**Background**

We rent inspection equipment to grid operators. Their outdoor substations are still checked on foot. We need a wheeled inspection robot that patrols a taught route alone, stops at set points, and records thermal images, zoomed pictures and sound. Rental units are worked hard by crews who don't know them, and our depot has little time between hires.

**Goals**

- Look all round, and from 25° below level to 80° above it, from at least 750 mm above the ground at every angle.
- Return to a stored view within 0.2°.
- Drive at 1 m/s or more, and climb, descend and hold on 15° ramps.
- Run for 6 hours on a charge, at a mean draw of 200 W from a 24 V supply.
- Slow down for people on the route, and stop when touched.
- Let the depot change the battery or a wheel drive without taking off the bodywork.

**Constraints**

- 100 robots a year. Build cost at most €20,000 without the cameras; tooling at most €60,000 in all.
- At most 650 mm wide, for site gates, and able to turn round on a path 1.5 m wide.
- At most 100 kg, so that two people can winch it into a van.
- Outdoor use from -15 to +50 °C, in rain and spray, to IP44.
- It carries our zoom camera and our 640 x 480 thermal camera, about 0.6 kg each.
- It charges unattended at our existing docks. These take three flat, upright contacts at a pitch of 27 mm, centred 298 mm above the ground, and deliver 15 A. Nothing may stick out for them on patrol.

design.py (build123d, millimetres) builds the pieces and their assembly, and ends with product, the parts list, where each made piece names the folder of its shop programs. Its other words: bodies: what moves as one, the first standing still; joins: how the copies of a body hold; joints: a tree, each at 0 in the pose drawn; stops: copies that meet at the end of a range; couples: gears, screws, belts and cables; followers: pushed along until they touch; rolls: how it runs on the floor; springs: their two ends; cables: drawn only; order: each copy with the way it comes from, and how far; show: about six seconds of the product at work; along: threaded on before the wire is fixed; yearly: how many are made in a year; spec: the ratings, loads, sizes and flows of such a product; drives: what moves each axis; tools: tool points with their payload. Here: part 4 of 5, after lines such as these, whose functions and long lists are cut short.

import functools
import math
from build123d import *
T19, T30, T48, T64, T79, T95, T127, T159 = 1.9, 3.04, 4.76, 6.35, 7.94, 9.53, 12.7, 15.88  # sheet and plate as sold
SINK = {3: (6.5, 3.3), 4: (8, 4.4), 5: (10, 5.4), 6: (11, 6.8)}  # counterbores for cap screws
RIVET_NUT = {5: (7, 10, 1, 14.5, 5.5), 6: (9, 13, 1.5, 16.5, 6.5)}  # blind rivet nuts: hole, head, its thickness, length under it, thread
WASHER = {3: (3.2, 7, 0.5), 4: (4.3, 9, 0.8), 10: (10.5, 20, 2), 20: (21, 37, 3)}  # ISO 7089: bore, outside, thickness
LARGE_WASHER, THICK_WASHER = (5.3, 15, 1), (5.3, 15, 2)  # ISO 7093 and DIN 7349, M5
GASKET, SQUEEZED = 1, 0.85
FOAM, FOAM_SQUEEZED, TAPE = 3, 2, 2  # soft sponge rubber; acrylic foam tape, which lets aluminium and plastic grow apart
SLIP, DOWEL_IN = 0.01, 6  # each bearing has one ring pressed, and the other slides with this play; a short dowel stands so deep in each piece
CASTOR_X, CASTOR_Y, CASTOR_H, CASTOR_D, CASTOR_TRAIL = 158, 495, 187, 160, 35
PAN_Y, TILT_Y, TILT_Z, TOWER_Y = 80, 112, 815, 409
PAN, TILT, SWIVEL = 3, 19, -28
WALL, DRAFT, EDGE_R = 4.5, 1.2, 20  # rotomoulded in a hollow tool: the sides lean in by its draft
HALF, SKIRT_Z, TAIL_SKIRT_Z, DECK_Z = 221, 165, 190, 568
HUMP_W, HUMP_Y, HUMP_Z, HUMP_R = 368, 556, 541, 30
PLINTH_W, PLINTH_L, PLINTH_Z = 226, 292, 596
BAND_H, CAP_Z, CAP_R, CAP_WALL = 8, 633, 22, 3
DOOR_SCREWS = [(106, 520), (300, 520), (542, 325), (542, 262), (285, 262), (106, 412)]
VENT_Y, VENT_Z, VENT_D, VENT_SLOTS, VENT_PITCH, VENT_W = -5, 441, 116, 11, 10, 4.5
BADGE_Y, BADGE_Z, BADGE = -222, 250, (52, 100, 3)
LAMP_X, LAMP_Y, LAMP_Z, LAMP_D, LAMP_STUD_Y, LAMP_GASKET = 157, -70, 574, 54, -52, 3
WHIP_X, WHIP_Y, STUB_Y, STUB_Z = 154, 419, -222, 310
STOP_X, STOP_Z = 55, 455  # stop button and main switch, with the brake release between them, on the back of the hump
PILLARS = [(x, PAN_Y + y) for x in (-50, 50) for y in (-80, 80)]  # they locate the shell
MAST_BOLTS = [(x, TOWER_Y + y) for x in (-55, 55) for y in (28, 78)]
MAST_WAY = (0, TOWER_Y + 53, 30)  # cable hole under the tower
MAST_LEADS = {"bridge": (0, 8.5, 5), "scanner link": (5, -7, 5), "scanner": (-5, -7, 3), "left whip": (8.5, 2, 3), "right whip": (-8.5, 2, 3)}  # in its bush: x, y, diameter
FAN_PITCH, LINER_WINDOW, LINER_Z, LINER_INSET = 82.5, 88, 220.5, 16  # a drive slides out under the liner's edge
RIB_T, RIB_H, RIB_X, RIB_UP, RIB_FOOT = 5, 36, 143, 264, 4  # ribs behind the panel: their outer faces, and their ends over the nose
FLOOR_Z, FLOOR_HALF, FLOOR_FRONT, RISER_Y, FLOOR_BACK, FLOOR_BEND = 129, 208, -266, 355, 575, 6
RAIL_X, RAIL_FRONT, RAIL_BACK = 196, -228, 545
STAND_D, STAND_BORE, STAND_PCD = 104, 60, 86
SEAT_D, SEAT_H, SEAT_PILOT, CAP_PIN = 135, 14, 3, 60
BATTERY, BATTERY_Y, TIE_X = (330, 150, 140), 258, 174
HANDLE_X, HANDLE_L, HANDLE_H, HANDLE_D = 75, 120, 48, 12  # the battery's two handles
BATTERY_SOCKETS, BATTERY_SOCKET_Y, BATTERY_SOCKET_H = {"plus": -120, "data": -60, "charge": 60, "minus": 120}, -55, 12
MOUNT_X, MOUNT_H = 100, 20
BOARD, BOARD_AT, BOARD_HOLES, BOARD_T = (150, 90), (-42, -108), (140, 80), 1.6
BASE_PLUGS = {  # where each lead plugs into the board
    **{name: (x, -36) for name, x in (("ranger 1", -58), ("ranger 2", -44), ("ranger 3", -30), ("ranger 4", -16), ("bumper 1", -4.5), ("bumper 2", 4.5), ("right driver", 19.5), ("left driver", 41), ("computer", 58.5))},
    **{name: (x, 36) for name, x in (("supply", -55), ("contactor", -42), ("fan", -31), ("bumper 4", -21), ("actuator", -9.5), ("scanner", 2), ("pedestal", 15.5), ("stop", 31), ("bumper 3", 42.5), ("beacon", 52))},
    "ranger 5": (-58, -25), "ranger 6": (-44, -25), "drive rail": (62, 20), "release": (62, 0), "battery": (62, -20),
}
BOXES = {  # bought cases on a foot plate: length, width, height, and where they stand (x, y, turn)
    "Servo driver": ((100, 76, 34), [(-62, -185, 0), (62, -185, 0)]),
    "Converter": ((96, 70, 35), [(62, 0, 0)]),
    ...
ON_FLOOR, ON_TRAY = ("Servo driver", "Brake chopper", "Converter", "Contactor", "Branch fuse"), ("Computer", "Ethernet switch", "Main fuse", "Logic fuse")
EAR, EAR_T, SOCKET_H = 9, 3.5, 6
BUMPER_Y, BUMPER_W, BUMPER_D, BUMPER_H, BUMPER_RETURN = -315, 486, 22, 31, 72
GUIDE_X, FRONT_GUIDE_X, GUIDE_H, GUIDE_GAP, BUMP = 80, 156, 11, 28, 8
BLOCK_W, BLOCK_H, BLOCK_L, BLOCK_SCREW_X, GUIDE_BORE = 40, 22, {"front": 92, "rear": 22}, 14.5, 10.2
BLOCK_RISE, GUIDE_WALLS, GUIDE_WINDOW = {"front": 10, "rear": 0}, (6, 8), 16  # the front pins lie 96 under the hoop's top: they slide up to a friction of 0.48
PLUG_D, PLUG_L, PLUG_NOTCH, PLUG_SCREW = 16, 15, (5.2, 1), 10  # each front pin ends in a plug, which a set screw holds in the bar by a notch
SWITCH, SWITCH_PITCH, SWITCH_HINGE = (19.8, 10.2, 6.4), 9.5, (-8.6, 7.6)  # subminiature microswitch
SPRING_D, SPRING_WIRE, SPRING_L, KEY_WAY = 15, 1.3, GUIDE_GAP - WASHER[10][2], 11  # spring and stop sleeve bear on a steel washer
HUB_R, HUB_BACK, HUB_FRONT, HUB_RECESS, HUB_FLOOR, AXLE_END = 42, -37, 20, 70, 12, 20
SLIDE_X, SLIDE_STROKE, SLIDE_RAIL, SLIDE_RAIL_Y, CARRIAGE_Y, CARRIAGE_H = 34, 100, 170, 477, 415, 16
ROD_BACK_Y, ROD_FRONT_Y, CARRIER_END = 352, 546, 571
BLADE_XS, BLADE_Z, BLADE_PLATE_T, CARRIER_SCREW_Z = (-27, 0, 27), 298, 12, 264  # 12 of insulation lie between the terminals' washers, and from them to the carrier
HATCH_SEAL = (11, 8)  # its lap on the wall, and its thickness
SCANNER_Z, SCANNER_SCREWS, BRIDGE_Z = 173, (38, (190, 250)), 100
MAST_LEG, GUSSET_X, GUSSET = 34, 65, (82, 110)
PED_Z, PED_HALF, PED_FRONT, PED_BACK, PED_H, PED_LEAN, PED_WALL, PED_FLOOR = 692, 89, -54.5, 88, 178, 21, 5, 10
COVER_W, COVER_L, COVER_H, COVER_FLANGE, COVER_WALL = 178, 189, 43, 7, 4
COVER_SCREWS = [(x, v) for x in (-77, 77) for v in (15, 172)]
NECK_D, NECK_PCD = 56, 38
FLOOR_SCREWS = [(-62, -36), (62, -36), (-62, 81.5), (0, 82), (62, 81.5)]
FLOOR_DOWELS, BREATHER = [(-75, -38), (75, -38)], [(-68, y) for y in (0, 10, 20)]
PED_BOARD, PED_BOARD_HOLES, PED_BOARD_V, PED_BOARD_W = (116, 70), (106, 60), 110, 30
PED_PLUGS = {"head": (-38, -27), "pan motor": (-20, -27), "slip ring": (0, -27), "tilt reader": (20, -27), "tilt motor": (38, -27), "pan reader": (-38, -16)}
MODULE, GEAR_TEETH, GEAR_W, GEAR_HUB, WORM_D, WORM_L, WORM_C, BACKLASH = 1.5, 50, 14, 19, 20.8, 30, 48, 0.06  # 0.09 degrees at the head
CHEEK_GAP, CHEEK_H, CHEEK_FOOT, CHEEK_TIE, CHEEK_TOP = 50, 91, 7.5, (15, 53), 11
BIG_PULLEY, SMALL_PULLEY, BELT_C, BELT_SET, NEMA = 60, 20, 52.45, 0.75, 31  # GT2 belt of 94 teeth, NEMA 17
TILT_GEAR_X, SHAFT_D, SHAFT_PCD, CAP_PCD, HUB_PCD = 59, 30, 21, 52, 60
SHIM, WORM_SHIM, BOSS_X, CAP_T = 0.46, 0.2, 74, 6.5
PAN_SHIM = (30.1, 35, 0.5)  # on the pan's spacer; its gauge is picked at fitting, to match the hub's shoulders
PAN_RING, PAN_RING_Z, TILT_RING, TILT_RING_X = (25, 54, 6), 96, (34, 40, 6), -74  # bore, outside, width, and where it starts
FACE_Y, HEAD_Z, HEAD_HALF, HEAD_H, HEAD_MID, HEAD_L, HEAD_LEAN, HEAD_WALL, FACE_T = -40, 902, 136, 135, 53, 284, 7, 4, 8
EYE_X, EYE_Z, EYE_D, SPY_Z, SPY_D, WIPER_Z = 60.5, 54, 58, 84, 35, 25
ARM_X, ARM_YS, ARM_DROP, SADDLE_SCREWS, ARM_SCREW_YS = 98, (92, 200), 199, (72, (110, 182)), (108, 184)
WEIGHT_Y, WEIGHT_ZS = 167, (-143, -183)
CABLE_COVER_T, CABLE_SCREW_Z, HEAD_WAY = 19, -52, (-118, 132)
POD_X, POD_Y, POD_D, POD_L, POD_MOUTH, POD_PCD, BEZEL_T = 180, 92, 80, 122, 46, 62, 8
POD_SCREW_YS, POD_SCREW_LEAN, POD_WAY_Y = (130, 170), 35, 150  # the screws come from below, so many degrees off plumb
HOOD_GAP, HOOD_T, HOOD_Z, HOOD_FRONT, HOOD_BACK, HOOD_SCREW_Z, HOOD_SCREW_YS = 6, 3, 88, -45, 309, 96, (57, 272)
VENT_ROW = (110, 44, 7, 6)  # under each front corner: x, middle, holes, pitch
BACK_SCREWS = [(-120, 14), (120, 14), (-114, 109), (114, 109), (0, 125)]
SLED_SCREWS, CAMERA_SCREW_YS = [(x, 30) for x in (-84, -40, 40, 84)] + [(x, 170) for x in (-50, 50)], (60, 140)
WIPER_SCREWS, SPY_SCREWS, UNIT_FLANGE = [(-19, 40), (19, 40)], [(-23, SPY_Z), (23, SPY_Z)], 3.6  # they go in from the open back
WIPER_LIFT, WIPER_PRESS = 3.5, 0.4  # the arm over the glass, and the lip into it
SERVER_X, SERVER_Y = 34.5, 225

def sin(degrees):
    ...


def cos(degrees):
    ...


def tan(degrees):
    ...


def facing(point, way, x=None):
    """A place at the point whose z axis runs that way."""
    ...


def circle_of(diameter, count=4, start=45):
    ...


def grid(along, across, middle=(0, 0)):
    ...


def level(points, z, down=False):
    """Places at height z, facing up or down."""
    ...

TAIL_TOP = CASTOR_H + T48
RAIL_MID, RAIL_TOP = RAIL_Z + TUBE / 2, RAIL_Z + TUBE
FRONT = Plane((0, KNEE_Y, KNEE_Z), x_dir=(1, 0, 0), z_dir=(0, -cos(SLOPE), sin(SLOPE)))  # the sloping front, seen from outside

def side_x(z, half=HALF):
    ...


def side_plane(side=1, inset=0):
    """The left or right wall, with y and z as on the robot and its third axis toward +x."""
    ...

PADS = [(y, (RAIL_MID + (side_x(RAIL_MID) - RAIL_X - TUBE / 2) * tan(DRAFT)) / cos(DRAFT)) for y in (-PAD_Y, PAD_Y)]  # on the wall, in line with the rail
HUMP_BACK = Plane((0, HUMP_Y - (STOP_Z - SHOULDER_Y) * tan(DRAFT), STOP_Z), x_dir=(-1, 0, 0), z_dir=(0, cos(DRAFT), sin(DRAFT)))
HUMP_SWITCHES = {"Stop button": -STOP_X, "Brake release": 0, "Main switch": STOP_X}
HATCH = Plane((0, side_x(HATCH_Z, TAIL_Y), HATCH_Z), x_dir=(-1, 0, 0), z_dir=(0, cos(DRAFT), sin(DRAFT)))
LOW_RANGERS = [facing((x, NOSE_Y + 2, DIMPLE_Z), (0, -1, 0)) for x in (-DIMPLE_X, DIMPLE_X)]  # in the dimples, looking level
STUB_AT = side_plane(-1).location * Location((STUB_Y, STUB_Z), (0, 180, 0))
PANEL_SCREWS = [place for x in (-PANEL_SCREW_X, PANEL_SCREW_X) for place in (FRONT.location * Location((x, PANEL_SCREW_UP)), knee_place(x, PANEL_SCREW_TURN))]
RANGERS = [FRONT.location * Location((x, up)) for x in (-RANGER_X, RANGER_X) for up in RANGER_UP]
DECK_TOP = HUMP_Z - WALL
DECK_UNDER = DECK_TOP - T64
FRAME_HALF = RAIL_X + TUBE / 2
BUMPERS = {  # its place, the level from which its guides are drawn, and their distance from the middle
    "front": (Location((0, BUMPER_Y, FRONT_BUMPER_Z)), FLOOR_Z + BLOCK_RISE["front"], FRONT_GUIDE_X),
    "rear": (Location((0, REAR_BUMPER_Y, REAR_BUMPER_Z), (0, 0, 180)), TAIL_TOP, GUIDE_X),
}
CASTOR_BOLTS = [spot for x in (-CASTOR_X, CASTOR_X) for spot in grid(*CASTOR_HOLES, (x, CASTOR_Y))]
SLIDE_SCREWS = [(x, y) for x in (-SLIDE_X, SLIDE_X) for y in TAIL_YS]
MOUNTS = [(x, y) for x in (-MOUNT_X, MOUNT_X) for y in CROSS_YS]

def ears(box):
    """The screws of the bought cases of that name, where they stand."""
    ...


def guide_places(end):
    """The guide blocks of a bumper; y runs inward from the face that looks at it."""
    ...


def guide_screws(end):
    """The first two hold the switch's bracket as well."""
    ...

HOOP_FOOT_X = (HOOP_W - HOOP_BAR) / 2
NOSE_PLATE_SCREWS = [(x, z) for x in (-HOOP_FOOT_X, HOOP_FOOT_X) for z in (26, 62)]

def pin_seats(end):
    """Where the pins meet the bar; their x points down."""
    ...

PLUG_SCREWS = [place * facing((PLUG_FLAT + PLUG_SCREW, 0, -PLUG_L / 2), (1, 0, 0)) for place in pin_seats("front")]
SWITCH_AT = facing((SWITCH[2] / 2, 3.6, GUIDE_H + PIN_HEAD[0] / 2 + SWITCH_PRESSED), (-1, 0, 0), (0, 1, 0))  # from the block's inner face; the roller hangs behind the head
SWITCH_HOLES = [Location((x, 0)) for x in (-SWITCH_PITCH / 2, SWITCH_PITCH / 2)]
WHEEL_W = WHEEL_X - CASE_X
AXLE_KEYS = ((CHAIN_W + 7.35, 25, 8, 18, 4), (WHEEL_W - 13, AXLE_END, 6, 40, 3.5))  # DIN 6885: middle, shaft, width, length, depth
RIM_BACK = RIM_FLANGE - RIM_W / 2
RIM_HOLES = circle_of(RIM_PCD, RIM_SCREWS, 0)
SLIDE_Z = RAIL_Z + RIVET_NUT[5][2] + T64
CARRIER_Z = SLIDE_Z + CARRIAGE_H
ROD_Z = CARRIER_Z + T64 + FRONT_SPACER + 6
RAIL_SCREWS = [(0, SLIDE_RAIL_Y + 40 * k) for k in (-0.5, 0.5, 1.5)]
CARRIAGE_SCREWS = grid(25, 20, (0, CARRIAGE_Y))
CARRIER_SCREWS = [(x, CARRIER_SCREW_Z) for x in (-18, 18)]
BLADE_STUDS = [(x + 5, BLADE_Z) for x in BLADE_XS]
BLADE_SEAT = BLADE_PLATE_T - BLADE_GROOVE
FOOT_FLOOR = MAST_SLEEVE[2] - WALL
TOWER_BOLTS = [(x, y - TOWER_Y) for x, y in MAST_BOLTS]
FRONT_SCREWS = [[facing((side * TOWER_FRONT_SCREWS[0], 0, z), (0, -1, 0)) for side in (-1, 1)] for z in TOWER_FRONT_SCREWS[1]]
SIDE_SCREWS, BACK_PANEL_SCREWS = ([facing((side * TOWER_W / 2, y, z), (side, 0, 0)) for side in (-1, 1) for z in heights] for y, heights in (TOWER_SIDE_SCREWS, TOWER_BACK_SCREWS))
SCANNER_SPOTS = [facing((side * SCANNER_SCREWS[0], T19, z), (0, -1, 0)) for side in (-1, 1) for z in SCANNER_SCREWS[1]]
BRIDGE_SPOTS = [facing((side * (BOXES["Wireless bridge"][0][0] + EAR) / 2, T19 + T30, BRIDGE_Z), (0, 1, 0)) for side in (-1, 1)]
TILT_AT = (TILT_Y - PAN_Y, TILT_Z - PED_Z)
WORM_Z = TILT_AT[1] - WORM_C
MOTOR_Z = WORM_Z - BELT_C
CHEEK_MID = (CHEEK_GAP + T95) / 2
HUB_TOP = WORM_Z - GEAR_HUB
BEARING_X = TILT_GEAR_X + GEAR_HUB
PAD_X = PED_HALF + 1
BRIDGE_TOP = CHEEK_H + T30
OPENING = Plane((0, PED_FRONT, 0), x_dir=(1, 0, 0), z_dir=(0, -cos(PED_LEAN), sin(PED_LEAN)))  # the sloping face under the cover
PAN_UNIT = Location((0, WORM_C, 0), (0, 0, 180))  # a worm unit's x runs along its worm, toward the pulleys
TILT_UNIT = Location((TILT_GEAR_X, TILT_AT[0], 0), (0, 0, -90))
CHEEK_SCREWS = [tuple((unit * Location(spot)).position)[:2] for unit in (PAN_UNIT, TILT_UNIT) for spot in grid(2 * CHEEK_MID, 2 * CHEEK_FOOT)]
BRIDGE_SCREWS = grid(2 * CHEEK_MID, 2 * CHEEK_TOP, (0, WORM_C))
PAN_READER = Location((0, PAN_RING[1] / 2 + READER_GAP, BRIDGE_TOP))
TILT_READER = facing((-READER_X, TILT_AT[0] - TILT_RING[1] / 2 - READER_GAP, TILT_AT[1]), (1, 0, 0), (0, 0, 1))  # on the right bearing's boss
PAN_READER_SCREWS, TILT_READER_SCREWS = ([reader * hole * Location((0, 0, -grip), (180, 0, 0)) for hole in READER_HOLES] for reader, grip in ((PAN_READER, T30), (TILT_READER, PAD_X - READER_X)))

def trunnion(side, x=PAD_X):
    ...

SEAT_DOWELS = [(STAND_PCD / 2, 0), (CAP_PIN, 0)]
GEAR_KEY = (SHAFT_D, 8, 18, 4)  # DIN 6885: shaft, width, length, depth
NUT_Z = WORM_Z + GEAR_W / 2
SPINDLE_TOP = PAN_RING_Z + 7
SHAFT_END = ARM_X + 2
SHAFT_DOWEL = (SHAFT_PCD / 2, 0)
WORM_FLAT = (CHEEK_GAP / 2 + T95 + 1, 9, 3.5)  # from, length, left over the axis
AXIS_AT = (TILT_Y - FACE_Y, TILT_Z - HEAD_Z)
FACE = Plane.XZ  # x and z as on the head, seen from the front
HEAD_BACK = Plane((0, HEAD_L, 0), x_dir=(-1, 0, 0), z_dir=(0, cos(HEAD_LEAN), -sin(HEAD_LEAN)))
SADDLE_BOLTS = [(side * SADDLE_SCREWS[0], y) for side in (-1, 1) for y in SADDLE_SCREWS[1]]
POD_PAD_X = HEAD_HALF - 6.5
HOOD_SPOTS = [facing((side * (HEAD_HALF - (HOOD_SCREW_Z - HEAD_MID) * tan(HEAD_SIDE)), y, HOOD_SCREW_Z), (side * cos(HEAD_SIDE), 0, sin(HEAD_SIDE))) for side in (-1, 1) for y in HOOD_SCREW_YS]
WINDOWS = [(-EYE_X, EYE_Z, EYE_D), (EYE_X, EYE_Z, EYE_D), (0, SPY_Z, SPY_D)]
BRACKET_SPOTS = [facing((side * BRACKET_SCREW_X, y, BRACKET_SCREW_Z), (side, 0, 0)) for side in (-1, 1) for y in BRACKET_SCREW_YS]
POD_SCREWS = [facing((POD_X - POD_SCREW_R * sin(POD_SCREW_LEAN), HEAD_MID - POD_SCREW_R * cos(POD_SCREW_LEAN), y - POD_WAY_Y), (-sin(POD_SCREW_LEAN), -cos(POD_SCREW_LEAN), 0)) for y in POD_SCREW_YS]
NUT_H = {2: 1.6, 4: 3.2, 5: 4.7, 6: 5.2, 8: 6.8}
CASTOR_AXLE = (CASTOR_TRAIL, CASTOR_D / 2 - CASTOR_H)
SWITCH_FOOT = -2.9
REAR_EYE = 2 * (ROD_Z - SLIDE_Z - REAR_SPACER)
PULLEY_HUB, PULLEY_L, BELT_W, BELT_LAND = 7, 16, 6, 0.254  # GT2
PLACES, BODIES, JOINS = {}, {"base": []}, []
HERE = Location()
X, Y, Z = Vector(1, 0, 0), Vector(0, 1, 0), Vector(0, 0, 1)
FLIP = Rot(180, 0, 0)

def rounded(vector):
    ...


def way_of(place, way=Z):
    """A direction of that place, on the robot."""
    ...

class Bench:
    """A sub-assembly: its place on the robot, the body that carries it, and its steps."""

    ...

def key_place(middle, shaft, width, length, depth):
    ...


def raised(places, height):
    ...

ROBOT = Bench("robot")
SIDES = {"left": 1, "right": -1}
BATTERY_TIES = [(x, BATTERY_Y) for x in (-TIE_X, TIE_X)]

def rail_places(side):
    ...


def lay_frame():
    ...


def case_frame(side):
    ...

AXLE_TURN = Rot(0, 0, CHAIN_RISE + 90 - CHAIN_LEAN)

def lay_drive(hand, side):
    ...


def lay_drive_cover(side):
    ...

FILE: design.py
def lay_wheel(hand, side):
    hub = case_frame(side) * AXLE_TURN * Pos(0, 0, WHEEL_W)
    body, out = f"{hand} wheel", side * X
    bench = Bench(body, hub, body)
    wheel = bench.put("Wheel")
    bench.put("Tyre", way=-Z, press=wheel)
    bench.put("Rim ring", Pos(0, 0, RIM_BACK - T48), way=-Z)
    bench.screws("Button screw M4x12", level(RIM_HOLES, RIM_BACK - T48, True))
    ROBOT.put("Washer M20", hub * Pos(0, 0, HUB_BACK - WASHER[20][2]), body=body)
    ROBOT.put("Key 6x6x40", case_frame(side) * AXLE_TURN * key_place(*AXLE_KEYS[1]), travel=30, body=body)
    ROBOT.take(bench, out)
    ROBOT.put("End washer", hub * Pos(0, 0, HUB_FLOOR), body=body)
    ROBOT.screws("Hexagon bolt M8x20", [hub * Pos(0, 0, HUB_FLOOR + 3)], body)
    ROBOT.put("Hub cap", hub * Pos(0, 0, HUB_FRONT), body=body, press=wheel)


def castor_frames(side):
    """Plate, fork and wheel."""
    plate = Pos(side * CASTOR_X, CASTOR_Y, CASTOR_H)
    fork = plate * Rot(0, 0, SWIVEL)
    return plate, fork, fork * facing((0, *CASTOR_AXLE), X)


def lay_castors():
    for hand, side in SIDES.items():
        plate, fork, wheel = castor_frames(side)
        parts = ROBOT.unit([("Castor plate", plate, "base"), ("Castor fork", fork, f"{hand} fork"), ("Castor wheel", wheel, f"{hand} castor"), ("Castor tyre", wheel, f"{hand} castor")], -Z)
        JOINS.append([*parts[2:], "press"])
    for x, y in CASTOR_BOLTS:
        outward = Vector(x - math.copysign(CASTOR_X, x), y - CASTOR_Y)
        ROBOT.put("Lock nut M8", *level([(x, y)], CASTOR_H - 4, True), way=[-12 * Z, 1.5 * outward, -200 * Z])


# ---------------------------------------------------------------- bumpers
def lay_guide(end, block, hand):
    """Block, pin, and the switch that the pin's head runs under."""
    pin = block * facing((0, -GUIDE_GAP, GUIDE_H), Y)
    bench = ROBOT if end == "front" else Bench(f"{end} {hand} guide")
    bench.put(f"{end.capitalize()} guide", block)
    bench.put(f"Shoulder screw 10x{GUIDE_GAP + BLOCK_L[end]}", pin, way=[way_of(pin) * 200, 300 * Z], body=f"{end} bumper")
    if bench is not ROBOT:
        ROBOT.take(bench, Z)
    switch = Bench(f"{end} {hand} switch", block * Pos(0, BLOCK_L[end]))
    switch.put("Switch bracket")
    switch.unit([("Switch case", SWITCH_AT, "base"), ("Switch lever", SWITCH_AT, f"{end} {hand} lever")], Z)
    holes = [SWITCH_AT * hole for hole in SWITCH_HOLES]
    switch.screws("Cap screw M2x10", raised(holes, SWITCH[2] + T19))
    switch.put("Nut M2", *[hole * FLIP for hole in holes])
    ROBOT.take(switch, [20 * Z, -40 * Y, 300 * Z] if end == "front" else Z)
    ROBOT.screws(f"Cap screw M4x{30 + BLOCK_RISE[end]}", [block * Pos(*spot, BLOCK_H + T19 * (k < 2)) for k, spot in enumerate(guide_screws(end))])
    ROBOT.put("Washer M10", pin * Pos(0, 0, SPRING_L), way=way_of(pin, -Z))
    ROBOT.put("Stop sleeve", pin, way=way_of(pin, -Z), body=f"{end} bumper")
    ROBOT.put("Bumper spring", pin, way=way_of(pin, -Z))

def lay_bumper(end):
    for block in guide_places(end):
        lay_guide(end, block, "left" if block.position.X > 0 else "right")
    body = f"{end} bumper"
    bench = Bench(body, BUMPERS[end][0], body)
    bench.put(body.capitalize())
    if end == "front":
        hoop = facing((0, (BUMPER_D + T159) / 2, BUMPER_H), -Y, X)
        bench.put("Pin plug", *pin_seats(end), travel=30)
        bench.screws(f"Set screw M5x{PLUG_SCREW}", PLUG_SCREWS)
        bench.put("Hoop", hoop, way=Z)
        bench.screws("Cap screw M6x35", level([(x, BUMPER_D / 2) for x in (-HOOP_FOOT_X, HOOP_FOOT_X)], SINK[6][1], True))
        bench.put("Nose plate", hoop * Pos(0, 0, -3), way=Y)
        bench.screws("Button screw M4x10", [hoop * place for place in level(NOSE_PLATE_SCREWS, -3, True)])
    ROBOT.take(bench, -Y if end == "front" else Y)  # the shoulder screws are turned into it


# ---------------------------------------------------------------- charging slide
def lay_slide():
    slide = Bench("charging slide")
    slide.put("Slide base", Pos(0, 0, SLIDE_Z - T64))
    slide.unit([("Rail", Pos(0, SLIDE_RAIL_Y, SLIDE_Z), "base"), ("Carriage", Pos(0, CARRIAGE_Y, SLIDE_Z), "carrier")], Z)
    slide.screws("Cap screw M3x10", level(RAIL_SCREWS, SLIDE_Z + 5.5))
    slide.put("Slide carrier", Pos(0, 0, CARRIER_Z), body="carrier")
    slide.screws("Cap screw M3x10", level(CARRIAGE_SCREWS, CARRIER_Z + T64), "carrier")
    slide.put("Rear spacer", Pos(0, ROD_BACK_Y, SLIDE_Z))
    slide.put("Front spacer", Pos(0, ROD_FRONT_Y, CARRIER_Z + T64), body="carrier")
    slide.unit([("Actuator", Pos(0, ROD_BACK_Y, ROD_Z), "base"), ("Actuator rod", Pos(0, ROD_BACK_Y, ROD_Z), "carrier")], Z)
    slide.screws("Cap screw M6x60", [Pos(0, ROD_BACK_Y, ROD_Z + REAR_EYE / 2)])
    slide.screws("Cap screw M6x35", [Pos(0, ROD_FRONT_Y, ROD_Z + 6)], "carrier")
    ROBOT.take(slide, [15 * Z, 300 * Y])
    ROBOT.screws("Cap screw M5x25", level(SLIDE_SCREWS, SLIDE_Z))


BLADE_FRAME = facing((0, CARRIER_END, 0), Y, -X)


def lay_blades():
    bench = Bench("blades", BLADE_FRAME, "carrier")
    bench.put("Blade plate")
    bench.put("Contact sleeve", *level(BLADE_STUDS, 0))
    bench.put("Charging blade", *level([(x, BLADE_Z) for x in BLADE_XS], BLADE_SEAT))
    bench.screws("Cap screw M5x25", level(BLADE_STUDS, BLADE_SEAT + T19))
    bench.put("Contact washer", *level(BLADE_STUDS, 0, True))
    bench.put("Nut M5", *level(BLADE_STUDS, -LARGE_WASHER[2], True))  # a socket on an extension reaches both nuts down the drawer
    bench.put("Lock nut M5", *level(BLADE_STUDS, -LARGE_WASHER[2] - NUT_H[5], True))  # the lead's ring terminal lies between the two nuts
    ROBOT.take(bench, Y)
    ROBOT.screws("Cap screw M5x12", [BLADE_FRAME * place for place in level(CARRIER_SCREWS, BLADE_PLATE_T - SINK[5][1])], "carrier")


# ---------------------------------------------------------------- battery and electronics
TRAY_Z = RAIL_TOP + RIVET_NUT[6][2] + MOUNT_H
TRAY_TOP = TRAY_Z + T48
BATTERY_TOP = FLOOR_Z + T19 + BATTERY[2]


def lay_boxes(bench, names, z):
    ways = {"Servo driver": [40 * Z, -30 * Y, 90 * Z, -450 * Y], "Brake chopper": [40 * Z, 20 * Y, 90 * Z, -450 * Y], "Charge fuse": [100 * Z, 300 * Y]}
    for name in names:
        bench.put(name, *[Pos(x, y, z) * Rot(0, 0, turn) for x, y, turn in BOXES[name][1]], way=ways.get(name, [140 * Z, -450 * Y]), travel=500)
        bench.put("Cap screw M4x8", *level(ears(name), z + EAR_T), travel=300)


def lay_battery():
    """It goes in and out by the left door, by its two handles, with 10 or more to spare all round; the studs stay in."""
    ROBOT.put("Battery", Pos(0, BATTERY_Y, FLOOR_Z + T19), way=[179 * Z, 43 * Y, 450 * X])
    ROBOT.put("Battery bar", Pos(0, BATTERY_Y, BATTERY_TOP), way=[(HANDLE_H + 8) * Z, 450 * X])
    ROBOT.put("Lock nut M6", *level(BATTERY_TIES, BATTERY_TOP + T64), way=[50 * Z, 450 * X])


def lay_electronics():
    tray = Bench("electronics")
    tray.put("Electronics tray", Pos(0, 0, TRAY_Z))
    lay_boxes(tray, ON_TRAY, TRAY_TOP)
    holes = grid(*BOARD_HOLES, BOARD_AT)
    tray.put("Standoff M3x10", *level(holes, TRAY_TOP))
    tray.put("Base board", Pos(*BOARD_AT, TRAY_TOP + 10))
    tray.screws("Cap screw M3x6", level(holes, TRAY_TOP + 10 + BOARD_T))
    ROBOT.put("Rubber mount", *level(MOUNTS, TRAY_Z - MOUNT_H), travel=40)
    ROBOT.take(tray, [8 * Z, -450 * Y])
    ROBOT.put("Cap screw M6x10", *level(MOUNTS, TRAY_TOP), way=[120 * Z, -450 * Y])


# ---------------------------------------------------------------- shell, tower and plinth
BEACON_Z = LAMP_Z + LAMP_GASKET * SQUEEZED
LINER_BACK = WALL + TAPE + T19


def door_frame(side):
    return Plane((side * side_x(0), 0, 0), x_dir=side * Y, z_dir=(side * cos(DRAFT), 0, sin(DRAFT))).location


def wall_places(side, points, depth):
    """On a side wall, so far under its outer face, looking outward."""
    return [door_frame(side) * Pos(side * y, z, -depth) for y, z in points]


def lay_panel_unit(shell, piece, place, nut):
    """A unit from outside, and its nut from inside."""
    shell.put(piece, place)
    shell.put(nut, place * Pos(0, 0, -WALL) * FLIP, travel=50)


def lay_shell():
    shell = Bench("shell")
    body = shell.put("Body shell")
    nose = Bench("panel frame")
    frame = nose.put("Panel frame")
    nose.clinch(4, PANEL_SCREWS, frame, WALL + TAPE + T30 + 0.05)
    tape = nose.put("Panel tape", way=FRONT.z_dir, glue=frame)
    shell.take(nose, [30 * Y - 20 * Z, -500 * Z])
    JOINS.append([tape, body, "glue"])
    for side in (1, -1):
        bench = Bench("left liner" if side > 0 else "right liner")
        liner = bench.put("Side liner", side_plane(side, WALL + TAPE + T19 * (side > 0)).location)
        vent = wall_places(side, [(VENT_Y, VENT_Z)], LINER_BACK)[0] * FLIP
        studs = [vent * place for place in level(grid(FAN_PITCH, FAN_PITCH), 0)]
        bench.clinch(4, wall_places(side, DOOR_SCREWS, WALL + TAPE), liner, T19)
        bench.put("Clinch stud M4x12", *raised(studs, -T19), way=way_of(vent, -Z), press=liner)
        bench.put("Loudspeaker" if side > 0 else "Fan", vent)
        bench.put("Lock nut M4", *raised(studs, EAR_T))
        if side < 0:
            bench.put("Filter mat", vent * FLIP, press=liner)
        bench.put("Shell pad", wall_places(side, [(0, PADS[0][1])], LINER_BACK)[0] * FLIP, glue=liner)
        tape = bench.put("Liner tape", side_plane(side, WALL + TAPE * (side > 0)).location, way=side * X, glue=liner)
        shell.take(bench, [-side * 40 * X, -500 * Z])
        JOINS.append([tape, body, "glue"])
        shell.put("Side plate", *wall_places(side, [(BADGE_Y, BADGE_Z)], 0), glue=body)
    shell.put("Lamp seat", Pos(LAMP_X, LAMP_Y, LAMP_Z))
    shell.put("Beacon gasket", Pos(LAMP_X, LAMP_Y, (LAMP_Z + BEACON_Z - LAMP_GASKET) / 2))
    shell.put("Beacon", Pos(LAMP_X, LAMP_Y, BEACON_Z))
    shell.put("Panel nut M12", Pos(LAMP_X, LAMP_STUD_Y, DECK_Z - WALL) * FLIP, travel=50)
    for side in (1, -1):
        lay_panel_unit(shell, "Whip aerial", Pos(side * WHIP_X, WHIP_Y, HUMP_Z), "Panel nut M12")
    lay_panel_unit(shell, "Stub aerial", STUB_AT, "Panel nut M6")
    for piece, x in HUMP_SWITCHES.items():
        lay_panel_unit(shell, piece, HUMP_BACK.location * Pos(x, 0), "Panel nut M22")
    shell.put("Low ranger", *LOW_RANGERS, glue=body)
    shell.put("Hatch seal", HATCH.location * Pos(0, 0, -WALL - HATCH_SEAL[1]), way=[-20 * Y, -500 * Z], glue=body)
    shell.put("Hatch surround", way=Y, glue=body)
    ROBOT.put("Stand", Pos(0, PAN_Y, DECK_TOP))
    ROBOT.screws("Cap screw M8x20", [Pos(0, PAN_Y) * place for place in level(circle_of(STAND_PCD, start=0), DECK_UNDER, True)])
    ROBOT.put("Pillar M5x55", *level(PILLARS, DECK_TOP))
    ROBOT.take(shell, Z, 520)
    ROBOT.screws("Button screw M5x12", level(PILLARS, PLINTH_Z))
    for side in (1, -1):
        ROBOT.put("Large washer M5", *wall_places(side, PADS, WALL + TAPE))
        ROBOT.screws("Button screw M5x25", raised(rail_places(side), side_x(RAIL_MID) - WALL - TAPE - FRAME_HALF + THICK_WASHER[2] + 0.07))


TOWER = Pos(0, TOWER_Y, HUMP_Z)


def lay_tower_screws(places):
    ROBOT.put("Washer M4", *[TOWER * place for place in places], travel=20)
    ROBOT.screws("Button screw M4x8", [TOWER * place for place in raised(places, WASHER[4][2])])


def lay_tower():
    mast = Bench("mast", TOWER)
    channel = mast.put("Mast")
    mast.put("Mast gusset", *[facing((x, T19 + T30, FOOT_FLOOR + T30), X, Y) for x in (-GUSSET_X - T30, GUSSET_X)], way=Y, weld=channel)
    mast.clinch(4, FRONT_SCREWS[0] + SIDE_SCREWS, channel, T19 + T30)
    mast.put("Clinch stud M4x12", *raised(BRIDGE_SPOTS, -T30), way=-Y, press=channel)
    mast.put("Laser scanner", Pos(0, T19 + T30, SCANNER_Z), way=Y)
    mast.screws("Countersunk screw M4x10", SCANNER_SPOTS)
    mast.put("Wireless bridge", facing((0, T19 + T30, BRIDGE_Z), Y, X))
    mast.put("Lock nut M4", *raised(BRIDGE_SPOTS, EAR_T))
    ROBOT.put("Mast sleeve", *level(MAST_BOLTS, DECK_TOP), travel=30)
    ROBOT.put("Tower gasket", TOWER)
    ROBOT.put("Tower foot", TOWER)
    ROBOT.take(mast, Z)
    ROBOT.screws("Cap screw M6x20", [TOWER * place for place in level(TOWER_BOLTS, FOOT_FLOOR + T30)])
    ROBOT.put("Mast bush", Pos(*MAST_WAY[:2], HUMP_Z + FOOT_FLOOR + T30), way=[45 * Z, 200 * Y], press=channel)
    ROBOT.put("Tower wall", TOWER, travel=400)
    back = Bench("tower back", TOWER)
    panel = back.put("Tower back")
    back.clinch(4, BACK_PANEL_SCREWS, panel, 2 * T19)
    back.put("Scanner sill", glue=panel)
    ROBOT.take(back, Y)
    ROBOT.screws("Button screw M4x8", [TOWER * place for place in BACK_PANEL_SCREWS])
    lay_tower_screws(FRONT_SCREWS[0] + SIDE_SCREWS)
    top = Bench("tower top", TOWER)
    cap = top.put("Tower cap")
    top.put("Insert M4x6", *raised(FRONT_SCREWS[1], -T19), press=cap)  # set with heat
    ROBOT.take(top, Z)
    lay_tower_screws(FRONT_SCREWS[1])


def lay_cover_screws(places):
    """They are run in one and a half turns after the cover touches its gasket; it then lies flush."""
    ROBOT.put("Washer M4", *places, travel=20)
    ROBOT.screws("Button screw M4x14", raised(places, WASHER[4][2]))


def lay_covers():
    ROBOT.put("Panel gasket", way=FRONT.z_dir, glue="Panel frame-1")
    front = Bench("front panel")
    panel = front.put("Front panel")
    top = front.put("Top rib", FRONT.location * facing((0, RIB_UP - RIB_T, -WALL), Y, X), way=-FRONT.z_dir, glue=panel)
    for x in (-RIB_X, RIB_X - RIB_T):
        JOINS.append([front.put("Side rib", facing((x, 0, 0), X, Y), way=-FRONT.z_dir, glue=panel), top, "glue"])
    front.put("Ranger", *RANGERS, glue=panel)
    ROBOT.take(front, FRONT.z_dir)
    lay_cover_screws(PANEL_SCREWS)
    for number, (hand, side) in enumerate(SIDES.items(), 1):
        ROBOT.put("Door gasket", side_plane(side, WALL + TAPE - FOAM * (side < 0)).location, way=side * X, glue=f"Side liner-{number}")
        ROBOT.put(f"{hand.capitalize()} door", door_frame(side))
        lay_cover_screws(wall_places(side, DOOR_SCREWS, 0))


# ---------------------------------------------------------------- pedestal
PEDESTAL = Pos(0, PAN_Y, PED_Z) * Rot(0, 0, PAN)
SPINDLE = Rot(0, 0, 90 - PAN)  # seen from the pedestal
NOD = Pos(0, *TILT_AT) * Rot(-TILT, 0, 0)
SHAFT = NOD * facing((0, 0, 0), X, -Z)
HEAD = PEDESTAL * NOD * Pos(0, -AXIS_AT[0], -AXIS_AT[1])
COVER = OPENING.location * Pos(0, 0, SQUEEZED)
BOARD_IN_COVER = Pos(0, PED_BOARD_V, PED_BOARD_W) * FLIP
WORM_UNITS = {"pan": (PAN_UNIT, Y, PAN), "tilt": (TILT_UNIT, Z, -TILT)}  # place, the way to its wheel, the wheel's turn


def lay_worm_unit(axis):
    """Motor, belt and worm between two cheeks."""
    place, to_wheel, turn = WORM_UNITS[axis]
    unit, screw, rotor = Bench(f"{axis} unit", PEDESTAL * place, "pedestal"), f"{axis} worm", f"{axis} motor"
    near, far = (facing((side * CHEEK_GAP / 2, 0, 0), -side * X, -side * Y) for side in (1, -1))
    worm = facing((0, 0, WORM_Z), X, to_wheel) * Rot(0, 0, GEAR_TEETH * turn)
    motor = facing((CHEEK_GAP / 2, 0, MOTOR_Z), X, Y)
    ties = [Pos(x, CHEEK_TIE[1]) for x in (-CHEEK_TIE[0], CHEEK_TIE[0])]
    unit.put("Worm cheek", near)
    unit.unit([("Stepper motor", motor, "pedestal"), ("Stepper shaft", motor, rotor)], -X)
    unit.screws("Cap screw M3x14", [motor * spot for spot in level(grid(NEMA, NEMA), T95)])
    shaft = Bench(screw, unit.frame, screw)
    journal = shaft.put("Worm", worm)
    for cheek, way in ((near, X), (far, -X)):
        shaft.put("Shim ring", cheek * Pos(0, WORM_Z, -WORM_SHIM), way=way)  # picked to take up the worm's end play
        shaft.bearing(608, cheek * Pos(0, WORM_Z, -7 - WORM_SHIM), (screw, journal), ("pedestal",), way)
    unit.take(shaft, -X)
    unit.put("Tie M4x50", *[near * tie for tie in ties])
    unit.screws("Button screw M4x16", [near * tie * Pos(0, 0, -T95) * FLIP for tie in ties])
    unit.put("Worm cheek", far, way=-X)
    unit.screws("Button screw M4x16", [far * tie * Pos(0, 0, -T95) * FLIP for tie in ties])
    for piece, hub, flat, body in (("Worm pulley", worm * Pos(0, 0, WORM_FLAT[0]), WORM_FLAT[2], screw), ("Motor pulley", motor * Pos(0, 0, T95 + 1), 2, rotor)):
        unit.put(piece, hub, body=body)
        unit.screws("Set screw M3x6", [hub * facing((flat + 6, 0, PULLEY_HUB / 2), X)], body)
    unit.put("Belt", facing((WORM_FLAT[0] + (PULLEY_HUB + PULLEY_L) / 2, 0, WORM_Z), X, -Z), way="wound")  # endless: it goes on together with both pulleys
    return unit


def lay_pedestal():
    floor = Bench("pedestal floor", PEDESTAL, "pedestal")
    hub = floor.put("Pan hub")
    floor.bearing(6806, Pos(0, 0, -PED_FLOOR), ("base",), ("pedestal", hub), -Z)
    floor.put("Pan spacer", Pos(0, 0, 7 - PED_FLOOR), body="base")
    floor.put("Pan shim", Pos(0, 0, HUB_TOP - 7 - PAN_SHIM[2]), body="base")
    floor.bearing(6806, Pos(0, 0, HUB_TOP - 7), ("base",), ("pedestal", hub), Z)
    floor.put("Seal 35x47x7", Pos(0, 0, -PED_FLOOR - 9.5), way=-Z, press=hub)
    plate = floor.put("Pedestal floor")
    floor.put("Dowel 4x12", *level(FLOOR_DOWELS, -DOWEL_IN), press=plate)
    floor.put("Vent membrane", Pos(*BREATHER[1]) * Rot(0, 0, 90), glue=plate)
    floor.screws("Cap screw M4x20", level(circle_of(HUB_PCD), 0))
    spindle = floor.put("Pan spindle", SPINDLE, way=-Z, body="base")
    floor.put("Key 8x7x18", SPINDLE * key_place(WORM_Z - 7, *GEAR_KEY), body="base")
    floor.put("Worm wheel", SPINDLE * Pos(0, 0, WORM_Z) * FLIP, way=Z, body="base")
    floor.put("Shaft nut", Pos(0, 0, NUT_Z), body="base")
    floor.put("Pan encoder ring", Pos(0, 0, PAN_RING_Z), body="base", glue=spindle)
    floor.put("Slip ring", Pos(0, 0, SPINDLE_TOP), body="base", glue=spindle)  # its rotor, which the leads turn with the pedestal, is drawn as one with it
    floor.put("Cheek shim", *[unit * Pos(side * CHEEK_MID, 0) for unit in (PAN_UNIT, TILT_UNIT) for side in (1, -1)], travel=20)
    floor.take(lay_worm_unit("pan"), Y)
    floor.take(lay_worm_unit("tilt"), X)
    floor.screws("Cap screw M4x12", level(CHEEK_SCREWS, SINK[4][1] - PED_FLOOR, True))
    bridge = Bench("encoder bridge", PEDESTAL, "pedestal")
    bridge.put("Encoder bridge")
    bridge.put("Encoder reader", PAN_READER)
    bridge.screws("Countersunk screw M3x8", PAN_READER_SCREWS)
    floor.take(bridge, Y)
    floor.screws("Cap screw M3x8", level(BRIDGE_SCREWS, BRIDGE_TOP))

    seats = {side: trunnion(side, BEARING_X) for side in (1, -1)}
    shaft = Bench("tilt shaft", PEDESTAL * SHAFT, "head")
    axle = shaft.put("Tilt shaft")
    shaft.put("Key 8x7x18", key_place(TILT_GEAR_X + 5, *GEAR_KEY))
    shaft.put("Tilt encoder ring", Pos(0, 0, TILT_RING_X), way=-Z, glue=axle)
    shaft.bearing(6806, SHAFT.inverse() * seats[-1], ("head", axle), ("pedestal",), -Z)
    shaft.put("Dowel 4x12", *level([SHAFT_DOWEL], SHAFT_END - DOWEL_IN), *level([SHAFT_DOWEL], DOWEL_IN - SHAFT_END, True), press=axle)
    shaft.put("Cable seal", Pos(0, 0, -SHAFT_END), way=-Z, press=axle)

    pedestal = Bench("pedestal", PEDESTAL, "pedestal")
    pedestal.put("Pedestal housing")  # it lies on its left side, and the wheel rests in the bore of that boss
    pedestal.put("Worm wheel", SHAFT * Pos(0, 0, TILT_GEAR_X), way=[-8 * X, -200 * Z], body="head")
    pedestal.take(shaft, -X)
    pedestal.bearing(6806, seats[1], ("head", axle), ("pedestal",), X)
    pedestal.put("Encoder reader", TILT_READER, way=OPENING.z_dir)
    pedestal.screws("Countersunk screw M3x20", TILT_READER_SCREWS)
    for side in (1, -1):
        flange = trunnion(side, PAD_X + SHIM)
        pedestal.put("Bearing shim", trunnion(side))
        cap = pedestal.put("Bearing cap", flange)
        pedestal.put("Seal 30x40x7", flange * Pos(0, 0, CAP_T) * FLIP, way=side * X, press=cap)
        pedestal.screws("Countersunk screw M4x12", [flange * spot for spot in level(circle_of(CAP_PCD), CAP_T)])
    pedestal.take(floor, -Z)
    pedestal.screws("Cap screw M4x12", level(FLOOR_SCREWS, SINK[4][1] - PED_FLOOR, True))
    seat_place = Pos(0, 0, CAP_Z - PED_Z) * SPINDLE
    neck = Bench("neck seat", PEDESTAL * seat_place)
    disc = neck.put("Neck seat")
    neck.put("Dowel 4x12", Pos(NECK_PCD / 2, 0, SEAT_H - 2 - DOWEL_IN), *level(SEAT_DOWELS, DOWEL_IN, True), press=disc)
    pedestal.take(neck, -Z)
    pedestal.screws("Cap screw M5x16", [seat_place * spot for spot in level(circle_of(NECK_PCD), SINK[5][1], True)], "base")

    cover = Bench("cover", PEDESTAL * COVER, "pedestal")
    cover.put("Pedestal cover")
    cover.put("Pedestal board", BOARD_IN_COVER)
    cover.screws("Cap screw M3x6", [BOARD_IN_COVER * spot for spot in level(grid(*PED_BOARD_HOLES), BOARD_T)])
    pedestal.put("Cover gasket", OPENING.location * Pos(0, 0, (SQUEEZED - GASKET) / 2))
    pedestal.take(cover, OPENING.z_dir)
    pedestal.screws("Cap screw M4x16", [COVER * spot for spot in level(COVER_SCREWS, COVER_FLANGE)])

    ROBOT.put("Plinth seal", Pos(0, PAN_Y, PLINTH_Z), glue="Body shell-1")
    ROBOT.put("Plinth cap", Pos(0, PAN_Y, PLINTH_Z + BAND_H))
    studs = [Pos(0, PAN_Y) * spot for spot in level(circle_of(STAND_PCD), CAP_Z + SEAT_H)]
    ROBOT.put("Stud M8x40", *raised(studs, 9))
    ROBOT.take(pedestal, Z)
    for stud in studs:
        ROBOT.put("Dome nut M8", stud, way=[9.5 * Z, 5 * (stud.position - Vector(0, PAN_Y, stud.position.Z))])


# ---------------------------------------------------------------- head
WIPER = FACE.location * Pos(0, WIPER_Z)
SLED_TOP = HEAD_WALL + T79


def arm_frame(side):
    return facing((side * ARM_X, 0, 0), side * X, side * Y)


def pod_frame(side):
    return facing((side * POD_X, POD_Y + BEZEL_T, HEAD_MID), -Y, -side * X)


def lay_head():
    head = Bench("head", HEAD, "head")
    housing = head.put("Head housing")
    head.put("Seal 6x12x4", WIPER * FLIP, way=-Y, press=housing)
    behind = WIPER * Pos(0, 0, -FACE_T)
    head.unit([("Wiper motor", behind, "head"), ("Wiper shaft", behind, "wiper")], Y)
    head.put("Wide camera", FACE.location * Pos(0, SPY_Z, -FACE_T), way=Y)
    head.screws("Cap screw M3x8", [FACE.location * spot for spot in level(WIPER_SCREWS + SPY_SCREWS, -FACE_T - UNIT_FLANGE, True)])
    head.put("Visor", FACE.location * Pos(0, 0, -T30), glue=housing)
    for piece, (x, z, _) in zip(("Zoom window", "Thermal window", "Wide window"), WINDOWS):
        head.put(piece, FACE.location * Pos(x, z, -T30), glue=housing)
    wiper = Bench("wiper", HEAD * WIPER * Pos(0, 0, WIPER_LIFT), "wiper")
    arm = wiper.put("Wiper arm")
    wiper.put("Wiper blade", Pos(0, 3, -WIPER_LIFT - WIPER_PRESS) * Rot(90, 0, 0), glue=arm)
    head.take(wiper, -Y)
    head.screws("Set screw M4x6", [WIPER * facing((8.5, 0, WIPER_LIFT + T95 / 2), X)], "wiper")
    head.put("Washer M3", WIPER * Pos(0, 0, WIPER_LIFT + T95), body="wiper")
    head.screws("Button screw M3x6", [WIPER * Pos(0, 0, WIPER_LIFT + T95 + WASHER[3][2])], "wiper")
    head.put("Vent membrane", *[Pos(side * VENT_ROW[0], VENT_ROW[1], HEAD_WALL) * Rot(0, 0, 90) for side in (1, -1)], way=[40 * Z, 300 * Y], glue=housing)
    for hand, side in SIDES.items():
        pod = Bench(f"{hand} pod", HEAD * pod_frame(side), "head")
        barrel = pod.put("Pod" if side > 0 else "Lamp pod")
        pod.put("Microphone" if side > 0 else "Lamp")
        pod.put("Pod bezel")
        pod.screws("Cap screw M3x10", level(circle_of(POD_PCD), BEZEL_T - SINK[3][1]))
        pod.put("Pod cap", Pos(0, 0, -POD_L) * FLIP, press=barrel)
        bracket = facing((0, POD_WAY_Y, 0), -side * Y, side * X)
        head.put("Pod bracket", bracket, way=side * X)
        head.screws("Cap screw M5x16", [spot for spot in BRACKET_SPOTS if side * spot.position.X > 0])
        head.take(pod, side * X)
        head.screws("Button screw M5x10", [bracket * spot for spot in POD_SCREWS])
        head.put("Cable bush", facing((side * POD_PAD_X, POD_WAY_Y, HEAD_MID), -side * X), way=[-side * 18 * X, 300 * Y], press=housing)
    head.put("Grommet", Pos(*HEAD_WAY), way=-Z)
    sled = Bench("cameras", HEAD, "head")
    sled.put("Camera sled", Pos(0, 0, HEAD_WALL))
    sled.put("Zoom camera", Pos(-EYE_X, 0, SLED_TOP))
    sled.put("Thermal camera", Pos(EYE_X, 0, SLED_TOP))
    sled.screws("Countersunk screw M4x16", level([(side * EYE_X, y) for side in (-1, 1) for y in CAMERA_SCREW_YS], HEAD_WALL, True))
    sled.put("Video server", Pos(0, SERVER_Y, SLED_TOP))
    sled.screws("Cap screw M4x8", level([(-SERVER_X, SERVER_Y), (SERVER_X, SERVER_Y)], SLED_TOP + EAR_T))
    head.take(sled, Y)
    head.screws("Button screw M4x10", level(SLED_SCREWS, 0, True))
    head.put("Saddle", way=-Z)
    head.screws("Cap screw M6x16", level(SADDLE_BOLTS, SINK[6][1] - T127, True))
    back = HEAD_BACK.location
    head.put("Head gasket", back * Pos(0, 0, (SQUEEZED - GASKET) / 2))
    head.put("Head back", back * Pos(0, 0, SQUEEZED))
    head.screws("Button screw M4x12", [back * spot for spot in level(BACK_SCREWS, SQUEEZED + T48)])
    head.put("Hood spacer", *HOOD_SPOTS)
    head.put("Hood")
    head.put("Sealing washer", *raised(HOOD_SPOTS, HOOD_GAP + HOOD_T + (SQUEEZED - GASKET) / 2))  # takes up the scatter of the formed sheet
    head.screws("Button screw M4x16", raised(HOOD_SPOTS, HOOD_GAP + HOOD_T + SQUEEZED))

    for hand, side in SIDES.items():
        arm = Bench(f"{hand} arm", HEAD * arm_frame(side), "head")
        arm.put(f"{hand.capitalize()} arm")
        arm.put("Balance weight", Pos(0, 0, 8 - T79) if side > 0 else Pos(0, 0, 8) * Rot(0, 180, 0), way=-Z)
        arm.screws("Button screw M4x12", level([(side * WEIGHT_Y, z) for z in WEIGHT_ZS], T127))
        ROBOT.take(arm, way_of(HEAD, side * X))
        ROBOT.screws("Cap screw M5x20", [arm.frame * Pos(side * AXIS_AT[0], AXIS_AT[1]) * spot for spot in level(circle_of(SHAFT_PCD), T127)], "head")
    ROBOT.take(head, way_of(HEAD))
    for side in (1, -1):
        ROBOT.screws("Cap screw M5x20", [HEAD * arm_frame(side) * spot for spot in level([(side * y, -T127 / 2) for y in ARM_SCREW_YS], T127)], "head")
    lid = HEAD * arm_frame(-1) * Pos(0, 0, T127)
    ROBOT.put("Cable cover", lid, body="head")
    ROBOT.screws("Button screw M5x30", [lid * Pos(-AXIS_AT[0], CABLE_SCREW_Z, CABLE_COVER_T)], "head")


lay_frame()
for bumper_end in BUMPERS:
    lay_bumper(bumper_end)
lay_boxes(ROBOT, ON_FLOOR, FLOOR_Z)
lay_boxes(ROBOT, ["Charge fuse"], TAIL_TOP)
for hand_and_side in SIDES.items():
    lay_drive(*hand_and_side)
lay_castors()
lay_slide()
lay_electronics()
lay_shell()
for drive_side in SIDES.values():
    lay_drive_cover(drive_side)
lay_battery()
lay_blades()
for hand_and_side in SIDES.items():
    lay_wheel(*hand_and_side)
lay_tower()
lay_pedestal()
lay_head()
lay_covers()


def copies(piece, shape):
    return [place * shape for place in PLACES[piece]]


# ================================================================ harness
def on(body, frame, *points):
    return [(body, (frame * Pos(*point)).position) for point in points]


def base(*points):
    return on("base", HERE, *points)


def cable(size, colour, *legs):
    """Straight runs from corner to corner, with bends of four diameters' radius."""
    bodies, points = zip(*[corner for leg in legs for corner in leg])
    runs = [b - a for a, b in zip(points, points[1:])]
    need = [0, *(4 * size * tan(a.get_angle(b) / 2) for a, b in zip(runs, runs[1:])), 0]
    share = [min(1, 0.98 * run.length / (a + b or 1)) for run, a, b in zip(runs, need, need[1:])]
    through = [(bodies[0], points[0], runs[0])]
    for k in range(1, len(runs)):
        reach = need[k] * min(share[k - 1], share[k])
        through += [(bodies[k], points[k] - runs[k - 1].normalized() * reach, runs[k - 1]), (bodies[k], points[k] + runs[k].normalized() * reach, runs[k])]
    through.append((bodies[-1], points[-1], runs[-1]))
    return {"d": size, "finish": f"{colour} rubber", "through": [[body, rounded(point), rounded(way.normalized())] for body, point, way in through]}


PLUG_H = 9
LOW_LANE, UNDER_TRAY, SHAFT_WAY = 211.7, RAIL_TOP + MOUNT_H / 2, 143  # over the motors; under the tray; between tray and battery
DECK_LANE, AFT_WAY, AFT_Z = 512, 378, 296  # what runs aft is tied under the deck or on the right rail, so that the battery lifts out
LOOP_Y, LOOP_Z, STUD_Y = 359, 250, CARRIER_END - 13.2
BIGHT_Y, BIGHT_ZS = (12, 52), (147, 153, 159)  # slack that lies in three layers over the tilt shaft: the cover comes 100 off with its board plugged in
RANGER_BIGHT_Y, RANGER_BIGHTS = -160, [(-126, 430), (30, 405), (124, 385), (124, 365)]  # x and z of each lead's slack: the front panel comes 150 off with its rangers plugged in


def plug(name, z):
    """Up from a plug of the base board."""
    x, y = (a + b for a, b in zip(BOARD_AT, BASE_PLUGS[name]))
    return base((x, y, TRAY_TOP + 10 + BOARD_T + PLUG_H), (x, y, z))


def socket(box, along, z, number=1):
    """Up from the sockets of a bought case."""
    point = (PLACES[box][number - 1] * Pos(along, 0, BOXES[box][0][2] + SOCKET_H)).position
    return base(tuple(point), (point.X, point.Y, z))

def pole(name, z):
    x, y = BATTERY_SOCKETS[name], BATTERY_Y + BATTERY_SOCKET_Y
    return base((x, y, BATTERY_TOP + BATTERY_SOCKET_H), (x, y, z))


def along_rail(name, lane):
    """From a plug of the base board to behind the battery."""
    x, z = -RAIL_X + 5 * lane, 330 + 4 * lane
    return plug(name, z) + base((x, -95, z), (x, -95, UNDER_TRAY), (x, AFT_WAY + 4 * lane, UNDER_TRAY), (-150, AFT_WAY + 4 * lane, AFT_Z))


def to_switch(number, run):
    return on("base", PLACES["Switch case"][number - 1], (0, -run, SWITCH[2] / 2), (0, SWITCH_FOOT, SWITCH[2] / 2))


def up_mast(name, start, end=HUMP_Z + 34):
    """From that height, through its own hole in the mast's bush."""
    x, y = (a + b for a, b in zip(MAST_WAY, MAST_LEADS[name][:2]))
    return base((x, y, start), (x, y, end))


def tail(piece, number, depth, run, x=0):
    """Straight out of the back of a bought unit."""
    return on("base", PLACES[piece][number - 1], (x, 0, -depth), (x, 0, -depth - run))


def motor_plug(number):
    return on("base", PLACES["Gear motor"][number - 1], (-40, 0, -178), (-64, 0, -178), (-64, 0, -132))


def pedestal_plug(name, run=22):
    return on("pedestal", PEDESTAL * COVER * BOARD_IN_COVER, (*PED_PLUGS[name], BOARD_T + PLUG_H), (*PED_PLUGS[name], BOARD_T + PLUG_H + run))


def ranger_bight(number):
    """Up from its plug, and across behind the front panel."""
    x, z = RANGER_BIGHTS[number - 1]
    name = f"ranger {number}"
    return plug(name, 298) + base((BOARD_AT[0] + BASE_PLUGS[name][0], RANGER_BIGHT_Y, z), (x, RANGER_BIGHT_Y, z))


def bight(start, end, layer):
    """Aft over the tilt shaft at one x, and back at another."""
    front, back = BIGHT_Y
    return on("pedestal", PEDESTAL, *[(x, y, BIGHT_ZS[layer]) for x, y in ((start, front), (start, back), (end, back), (end, front))])


def server(x, z):
    return on("head", HEAD, (x, SERVER_Y, SLED_TOP + BOXES["Video server"][0][2] + SOCKET_H), (x, SERVER_Y, z))


def power_cables():
    return [
        cable(6, "red", pole("plus", 345), socket("Main fuse", -12, 345)[::-1]),
        cable(6, "red", socket("Main fuse", 12, DECK_LANE), base((-40, 400, DECK_LANE)), tail("Main switch", 1, 47, 50, -4)[::-1]),
        cable(6, "red", tail("Main switch", 1, 47, 50, 4), base((-66, 400, DECK_LANE), (-66, SHAFT_WAY, DECK_LANE), (-66, SHAFT_WAY, UNDER_TRAY)), socket("Contactor", 12, UNDER_TRAY)[::-1]),
        cable(5, "red", socket("Contactor", -10, LOW_LANE), socket("Servo driver", 14, LOW_LANE, 1)[::-1]),
        cable(5, "red", socket("Contactor", -4.6, LOW_LANE), socket("Servo driver", -22, LOW_LANE, 2)[::-1]),
        cable(5, "red", socket("Contactor", -14.5, 214), socket("Branch fuse", 12, 214)[::-1]),
        cable(3, "red", socket("Branch fuse", -12, 200), base((-136, -22, 222), (-136, -88, 316)), plug("drive rail", 316)[::-1]),
        *[cable(5, colour, socket("Servo driver", along, 195, 1), socket("Brake chopper", along - 62, 195)[::-1]) for colour, along in (("red", 21), ("black", 28))],
        cable(6, "black", pole("minus", 345), base((120, SHAFT_WAY, 345), (120, SHAFT_WAY, UNDER_TRAY), (120, -205, UNDER_TRAY)), socket("Servo driver", 36, 200, 2)[::-1]),
        cable(5, "black", socket("Servo driver", -34, 195, 2), socket("Servo driver", 34, 195, 1)[::-1]),
        cable(6, "red", socket("Contactor", 6, 228), base((20, 50, UNDER_TRAY), (33, SHAFT_WAY + 8, UNDER_TRAY), (33, SHAFT_WAY + 8, 340)), socket("Logic fuse", -12, 340)[::-1]),
        cable(3, "red", socket("Logic fuse", 12, 325), base((57, 137, 325), (57, 137, UNDER_TRAY), (50, 40, UNDER_TRAY)), socket("Converter", -34, 238)[::-1]),
        cable(3, "black", socket("Servo driver", 26, LOW_LANE, 2), socket("Converter", -22, LOW_LANE)[::-1]),
        cable(4, "grey", socket("Converter", -10, 230), base((-150, -40, 230), (-150, -60, 315)), plug("supply", 315)[::-1]),
        cable(4, "grey", socket("Converter", 22, 228), base((145, 0, 228), (145, 0, 356)), socket("Computer", 84, 356)[::-1]),
        cable(3, "grey", socket("Converter", 34, 222), base((140, -45, 222), (140, -84, 322)), socket("Ethernet switch", 24, 322)[::-1]),
        cable(6, "orange", socket("Servo driver", 8, LOW_LANE, 2), base((10, -55, LOW_LANE)), motor_plug(1)[::-1]),
        cable(6, "orange", socket("Servo driver", -8, LOW_LANE, 1), base((-70, -48, LOW_LANE)), motor_plug(2)[::-1]),
        cable(6, "grey", pole("charge", 345), base((128, 350, 345)), socket("Charge fuse", -12, 345)[::-1]),
        # a flexible lead in a rolling loop: its bend runs aft by half the slide's stroke
        cable(6, "grey", socket("Charge fuse", 12, 256), base((152, 492, 256), (75, 492, LOOP_Z), (75, LOOP_Y, LOOP_Z), (22, LOOP_Y, LOOP_Z)), on("carrier", HERE, (22, 470, LOOP_Z), (22, 505, BLADE_Z), (22, STUD_Y, BLADE_Z))),
        *[cable(3, colour, on("carrier", HERE, (22, 517, BLADE_Z), (x, 540, BLADE_Z), (x, STUD_Y, BLADE_Z))) for colour, x in (("white", -5), ("black", -32))],
    ]


def base_cables():
    bridge = PLACES["Wireless bridge"][0]
    return [
        *[cable(3, "black", ranger_bight(n), tail("Ranger", n, 18, 26)[::-1]) for n in (1, 2, 3, 4)],
        *[cable(3, "black", plug(f"ranger {n + 4}", 318), base((side * 150, -225, 304)), tail("Low ranger", n, 18, 20)[::-1]) for n, side in ((1, -1), (2, 1))],
        *[cable(3, "black", plug(f"bumper {n}", 308), base((side * 100, -200, 308), (side * 140, -205, 225)), to_switch(n, 30)) for n, side in ((1, -1), (2, 1))],
        *[cable(3, "black", along_rail(f"bumper {n}", -side), base((side * GUIDE_X, AFT_WAY - 4 * side, AFT_Z), (side * GUIDE_X, 520, AFT_Z)), to_switch(n, 60)) for n, side in ((3, 1), (4, -1))],
        *[cable(3, "grey", plug(f"{hand} driver", 308), base((side * 12, -196, 308), (side * 12, -196, 225)), socket("Servo driver", -side * 14, 195, n)[::-1]) for n, hand, side in ((1, "right", -1), (2, "left", 1))],
        cable(3, "grey", plug("battery", 364), base((-8, -60, 364), (-8, 150, 364)), pole("data", 364)[::-1]),
        cable(3, "grey", plug("computer", 352), socket("Computer", 20, 352)[::-1]),
        cable(3, "black", plug("contactor", 322), base((-140, -55, 322), (-140, -25, 238)), socket("Contactor", 0, 238)[::-1]),
        cable(3, "black", plug("fan", 345), base((-150, VENT_Y, 380)), on("base", PLACES["Fan"][0], (0, 0, 50), (0, 0, 25))),
        cable(3, "black", along_rail("actuator", 0), base((0, AFT_WAY, AFT_Z), (0, AFT_WAY, ROD_Z + 14))),
        cable(3, "yellow", plug("stop", 376), base((STOP_X, 100, 420), (STOP_X, SHAFT_WAY, DECK_LANE), (STOP_X, 400, DECK_LANE)), tail("Stop button", 1, 47, 50)[::-1]),
        cable(3, "black", plug("release", 370), base((42, 100, 414), (42, SHAFT_WAY, DECK_LANE), (42, 400, DECK_LANE)), tail("Brake release", 1, 47, 50)[::-1]),
        cable(3, "black", plug("beacon", 420), base((LAMP_X, LAMP_STUD_Y, 500), (LAMP_X, LAMP_STUD_Y, BEACON_Z - 20))),
        cable(3, "black", socket("Computer", 60, 380), on("base", PLACES["Loudspeaker"][0], (0, 0, 70), (0, 0, 38))),
        cable(3, "black", socket("Computer", -84, 350), base((-150, -100, 350)), tail("Stub aerial", 1, 11, 40)[::-1]),
        cable(5, "blue", socket("Computer", 40, 360), socket("Ethernet switch", 12, 360)[::-1]),
        cable(4, "grey", plug("pedestal", 400), base((-3, PAN_Y, 400), (-3, PAN_Y, PED_Z + SPINDLE_TOP - 24))),
        cable(4, "blue", socket("Ethernet switch", 0, 408), base((3, PAN_Y, 408), (3, PAN_Y, PED_Z + SPINDLE_TOP - 24))),
        cable(5, "blue", socket("Ethernet switch", -12, 420), base((18, SHAFT_WAY, DECK_LANE - 12)), up_mast("bridge", DECK_LANE - 12, HUMP_Z + BRIDGE_Z), on("base", bridge, (0, 0, 36))),
        cable(5, "blue", socket("Ethernet switch", -24, 430), base((30, SHAFT_WAY, DECK_LANE - 5)), up_mast("scanner link", DECK_LANE - 5), base((20, 492, 620), (20, 492, HUMP_Z + SCANNER_Z))),
        cable(3, "grey", plug("scanner", 440), base((-16, SHAFT_WAY, DECK_LANE - 4)), up_mast("scanner", DECK_LANE - 4), base((-20, 492, 620), (-20, 492, HUMP_Z + SCANNER_Z))),
        *[cable(3, "black", on("base", bridge, (side * 21, 0, 36), (side * 21, 0, 54)), up_mast(f"{hand} whip", 491)[::-1], base((side * WHIP_X, 446, 491), (side * WHIP_X, WHIP_Y, 500), (side * WHIP_X, WHIP_Y, HUMP_Z - 14))) for hand, side in SIDES.items()],
    ]
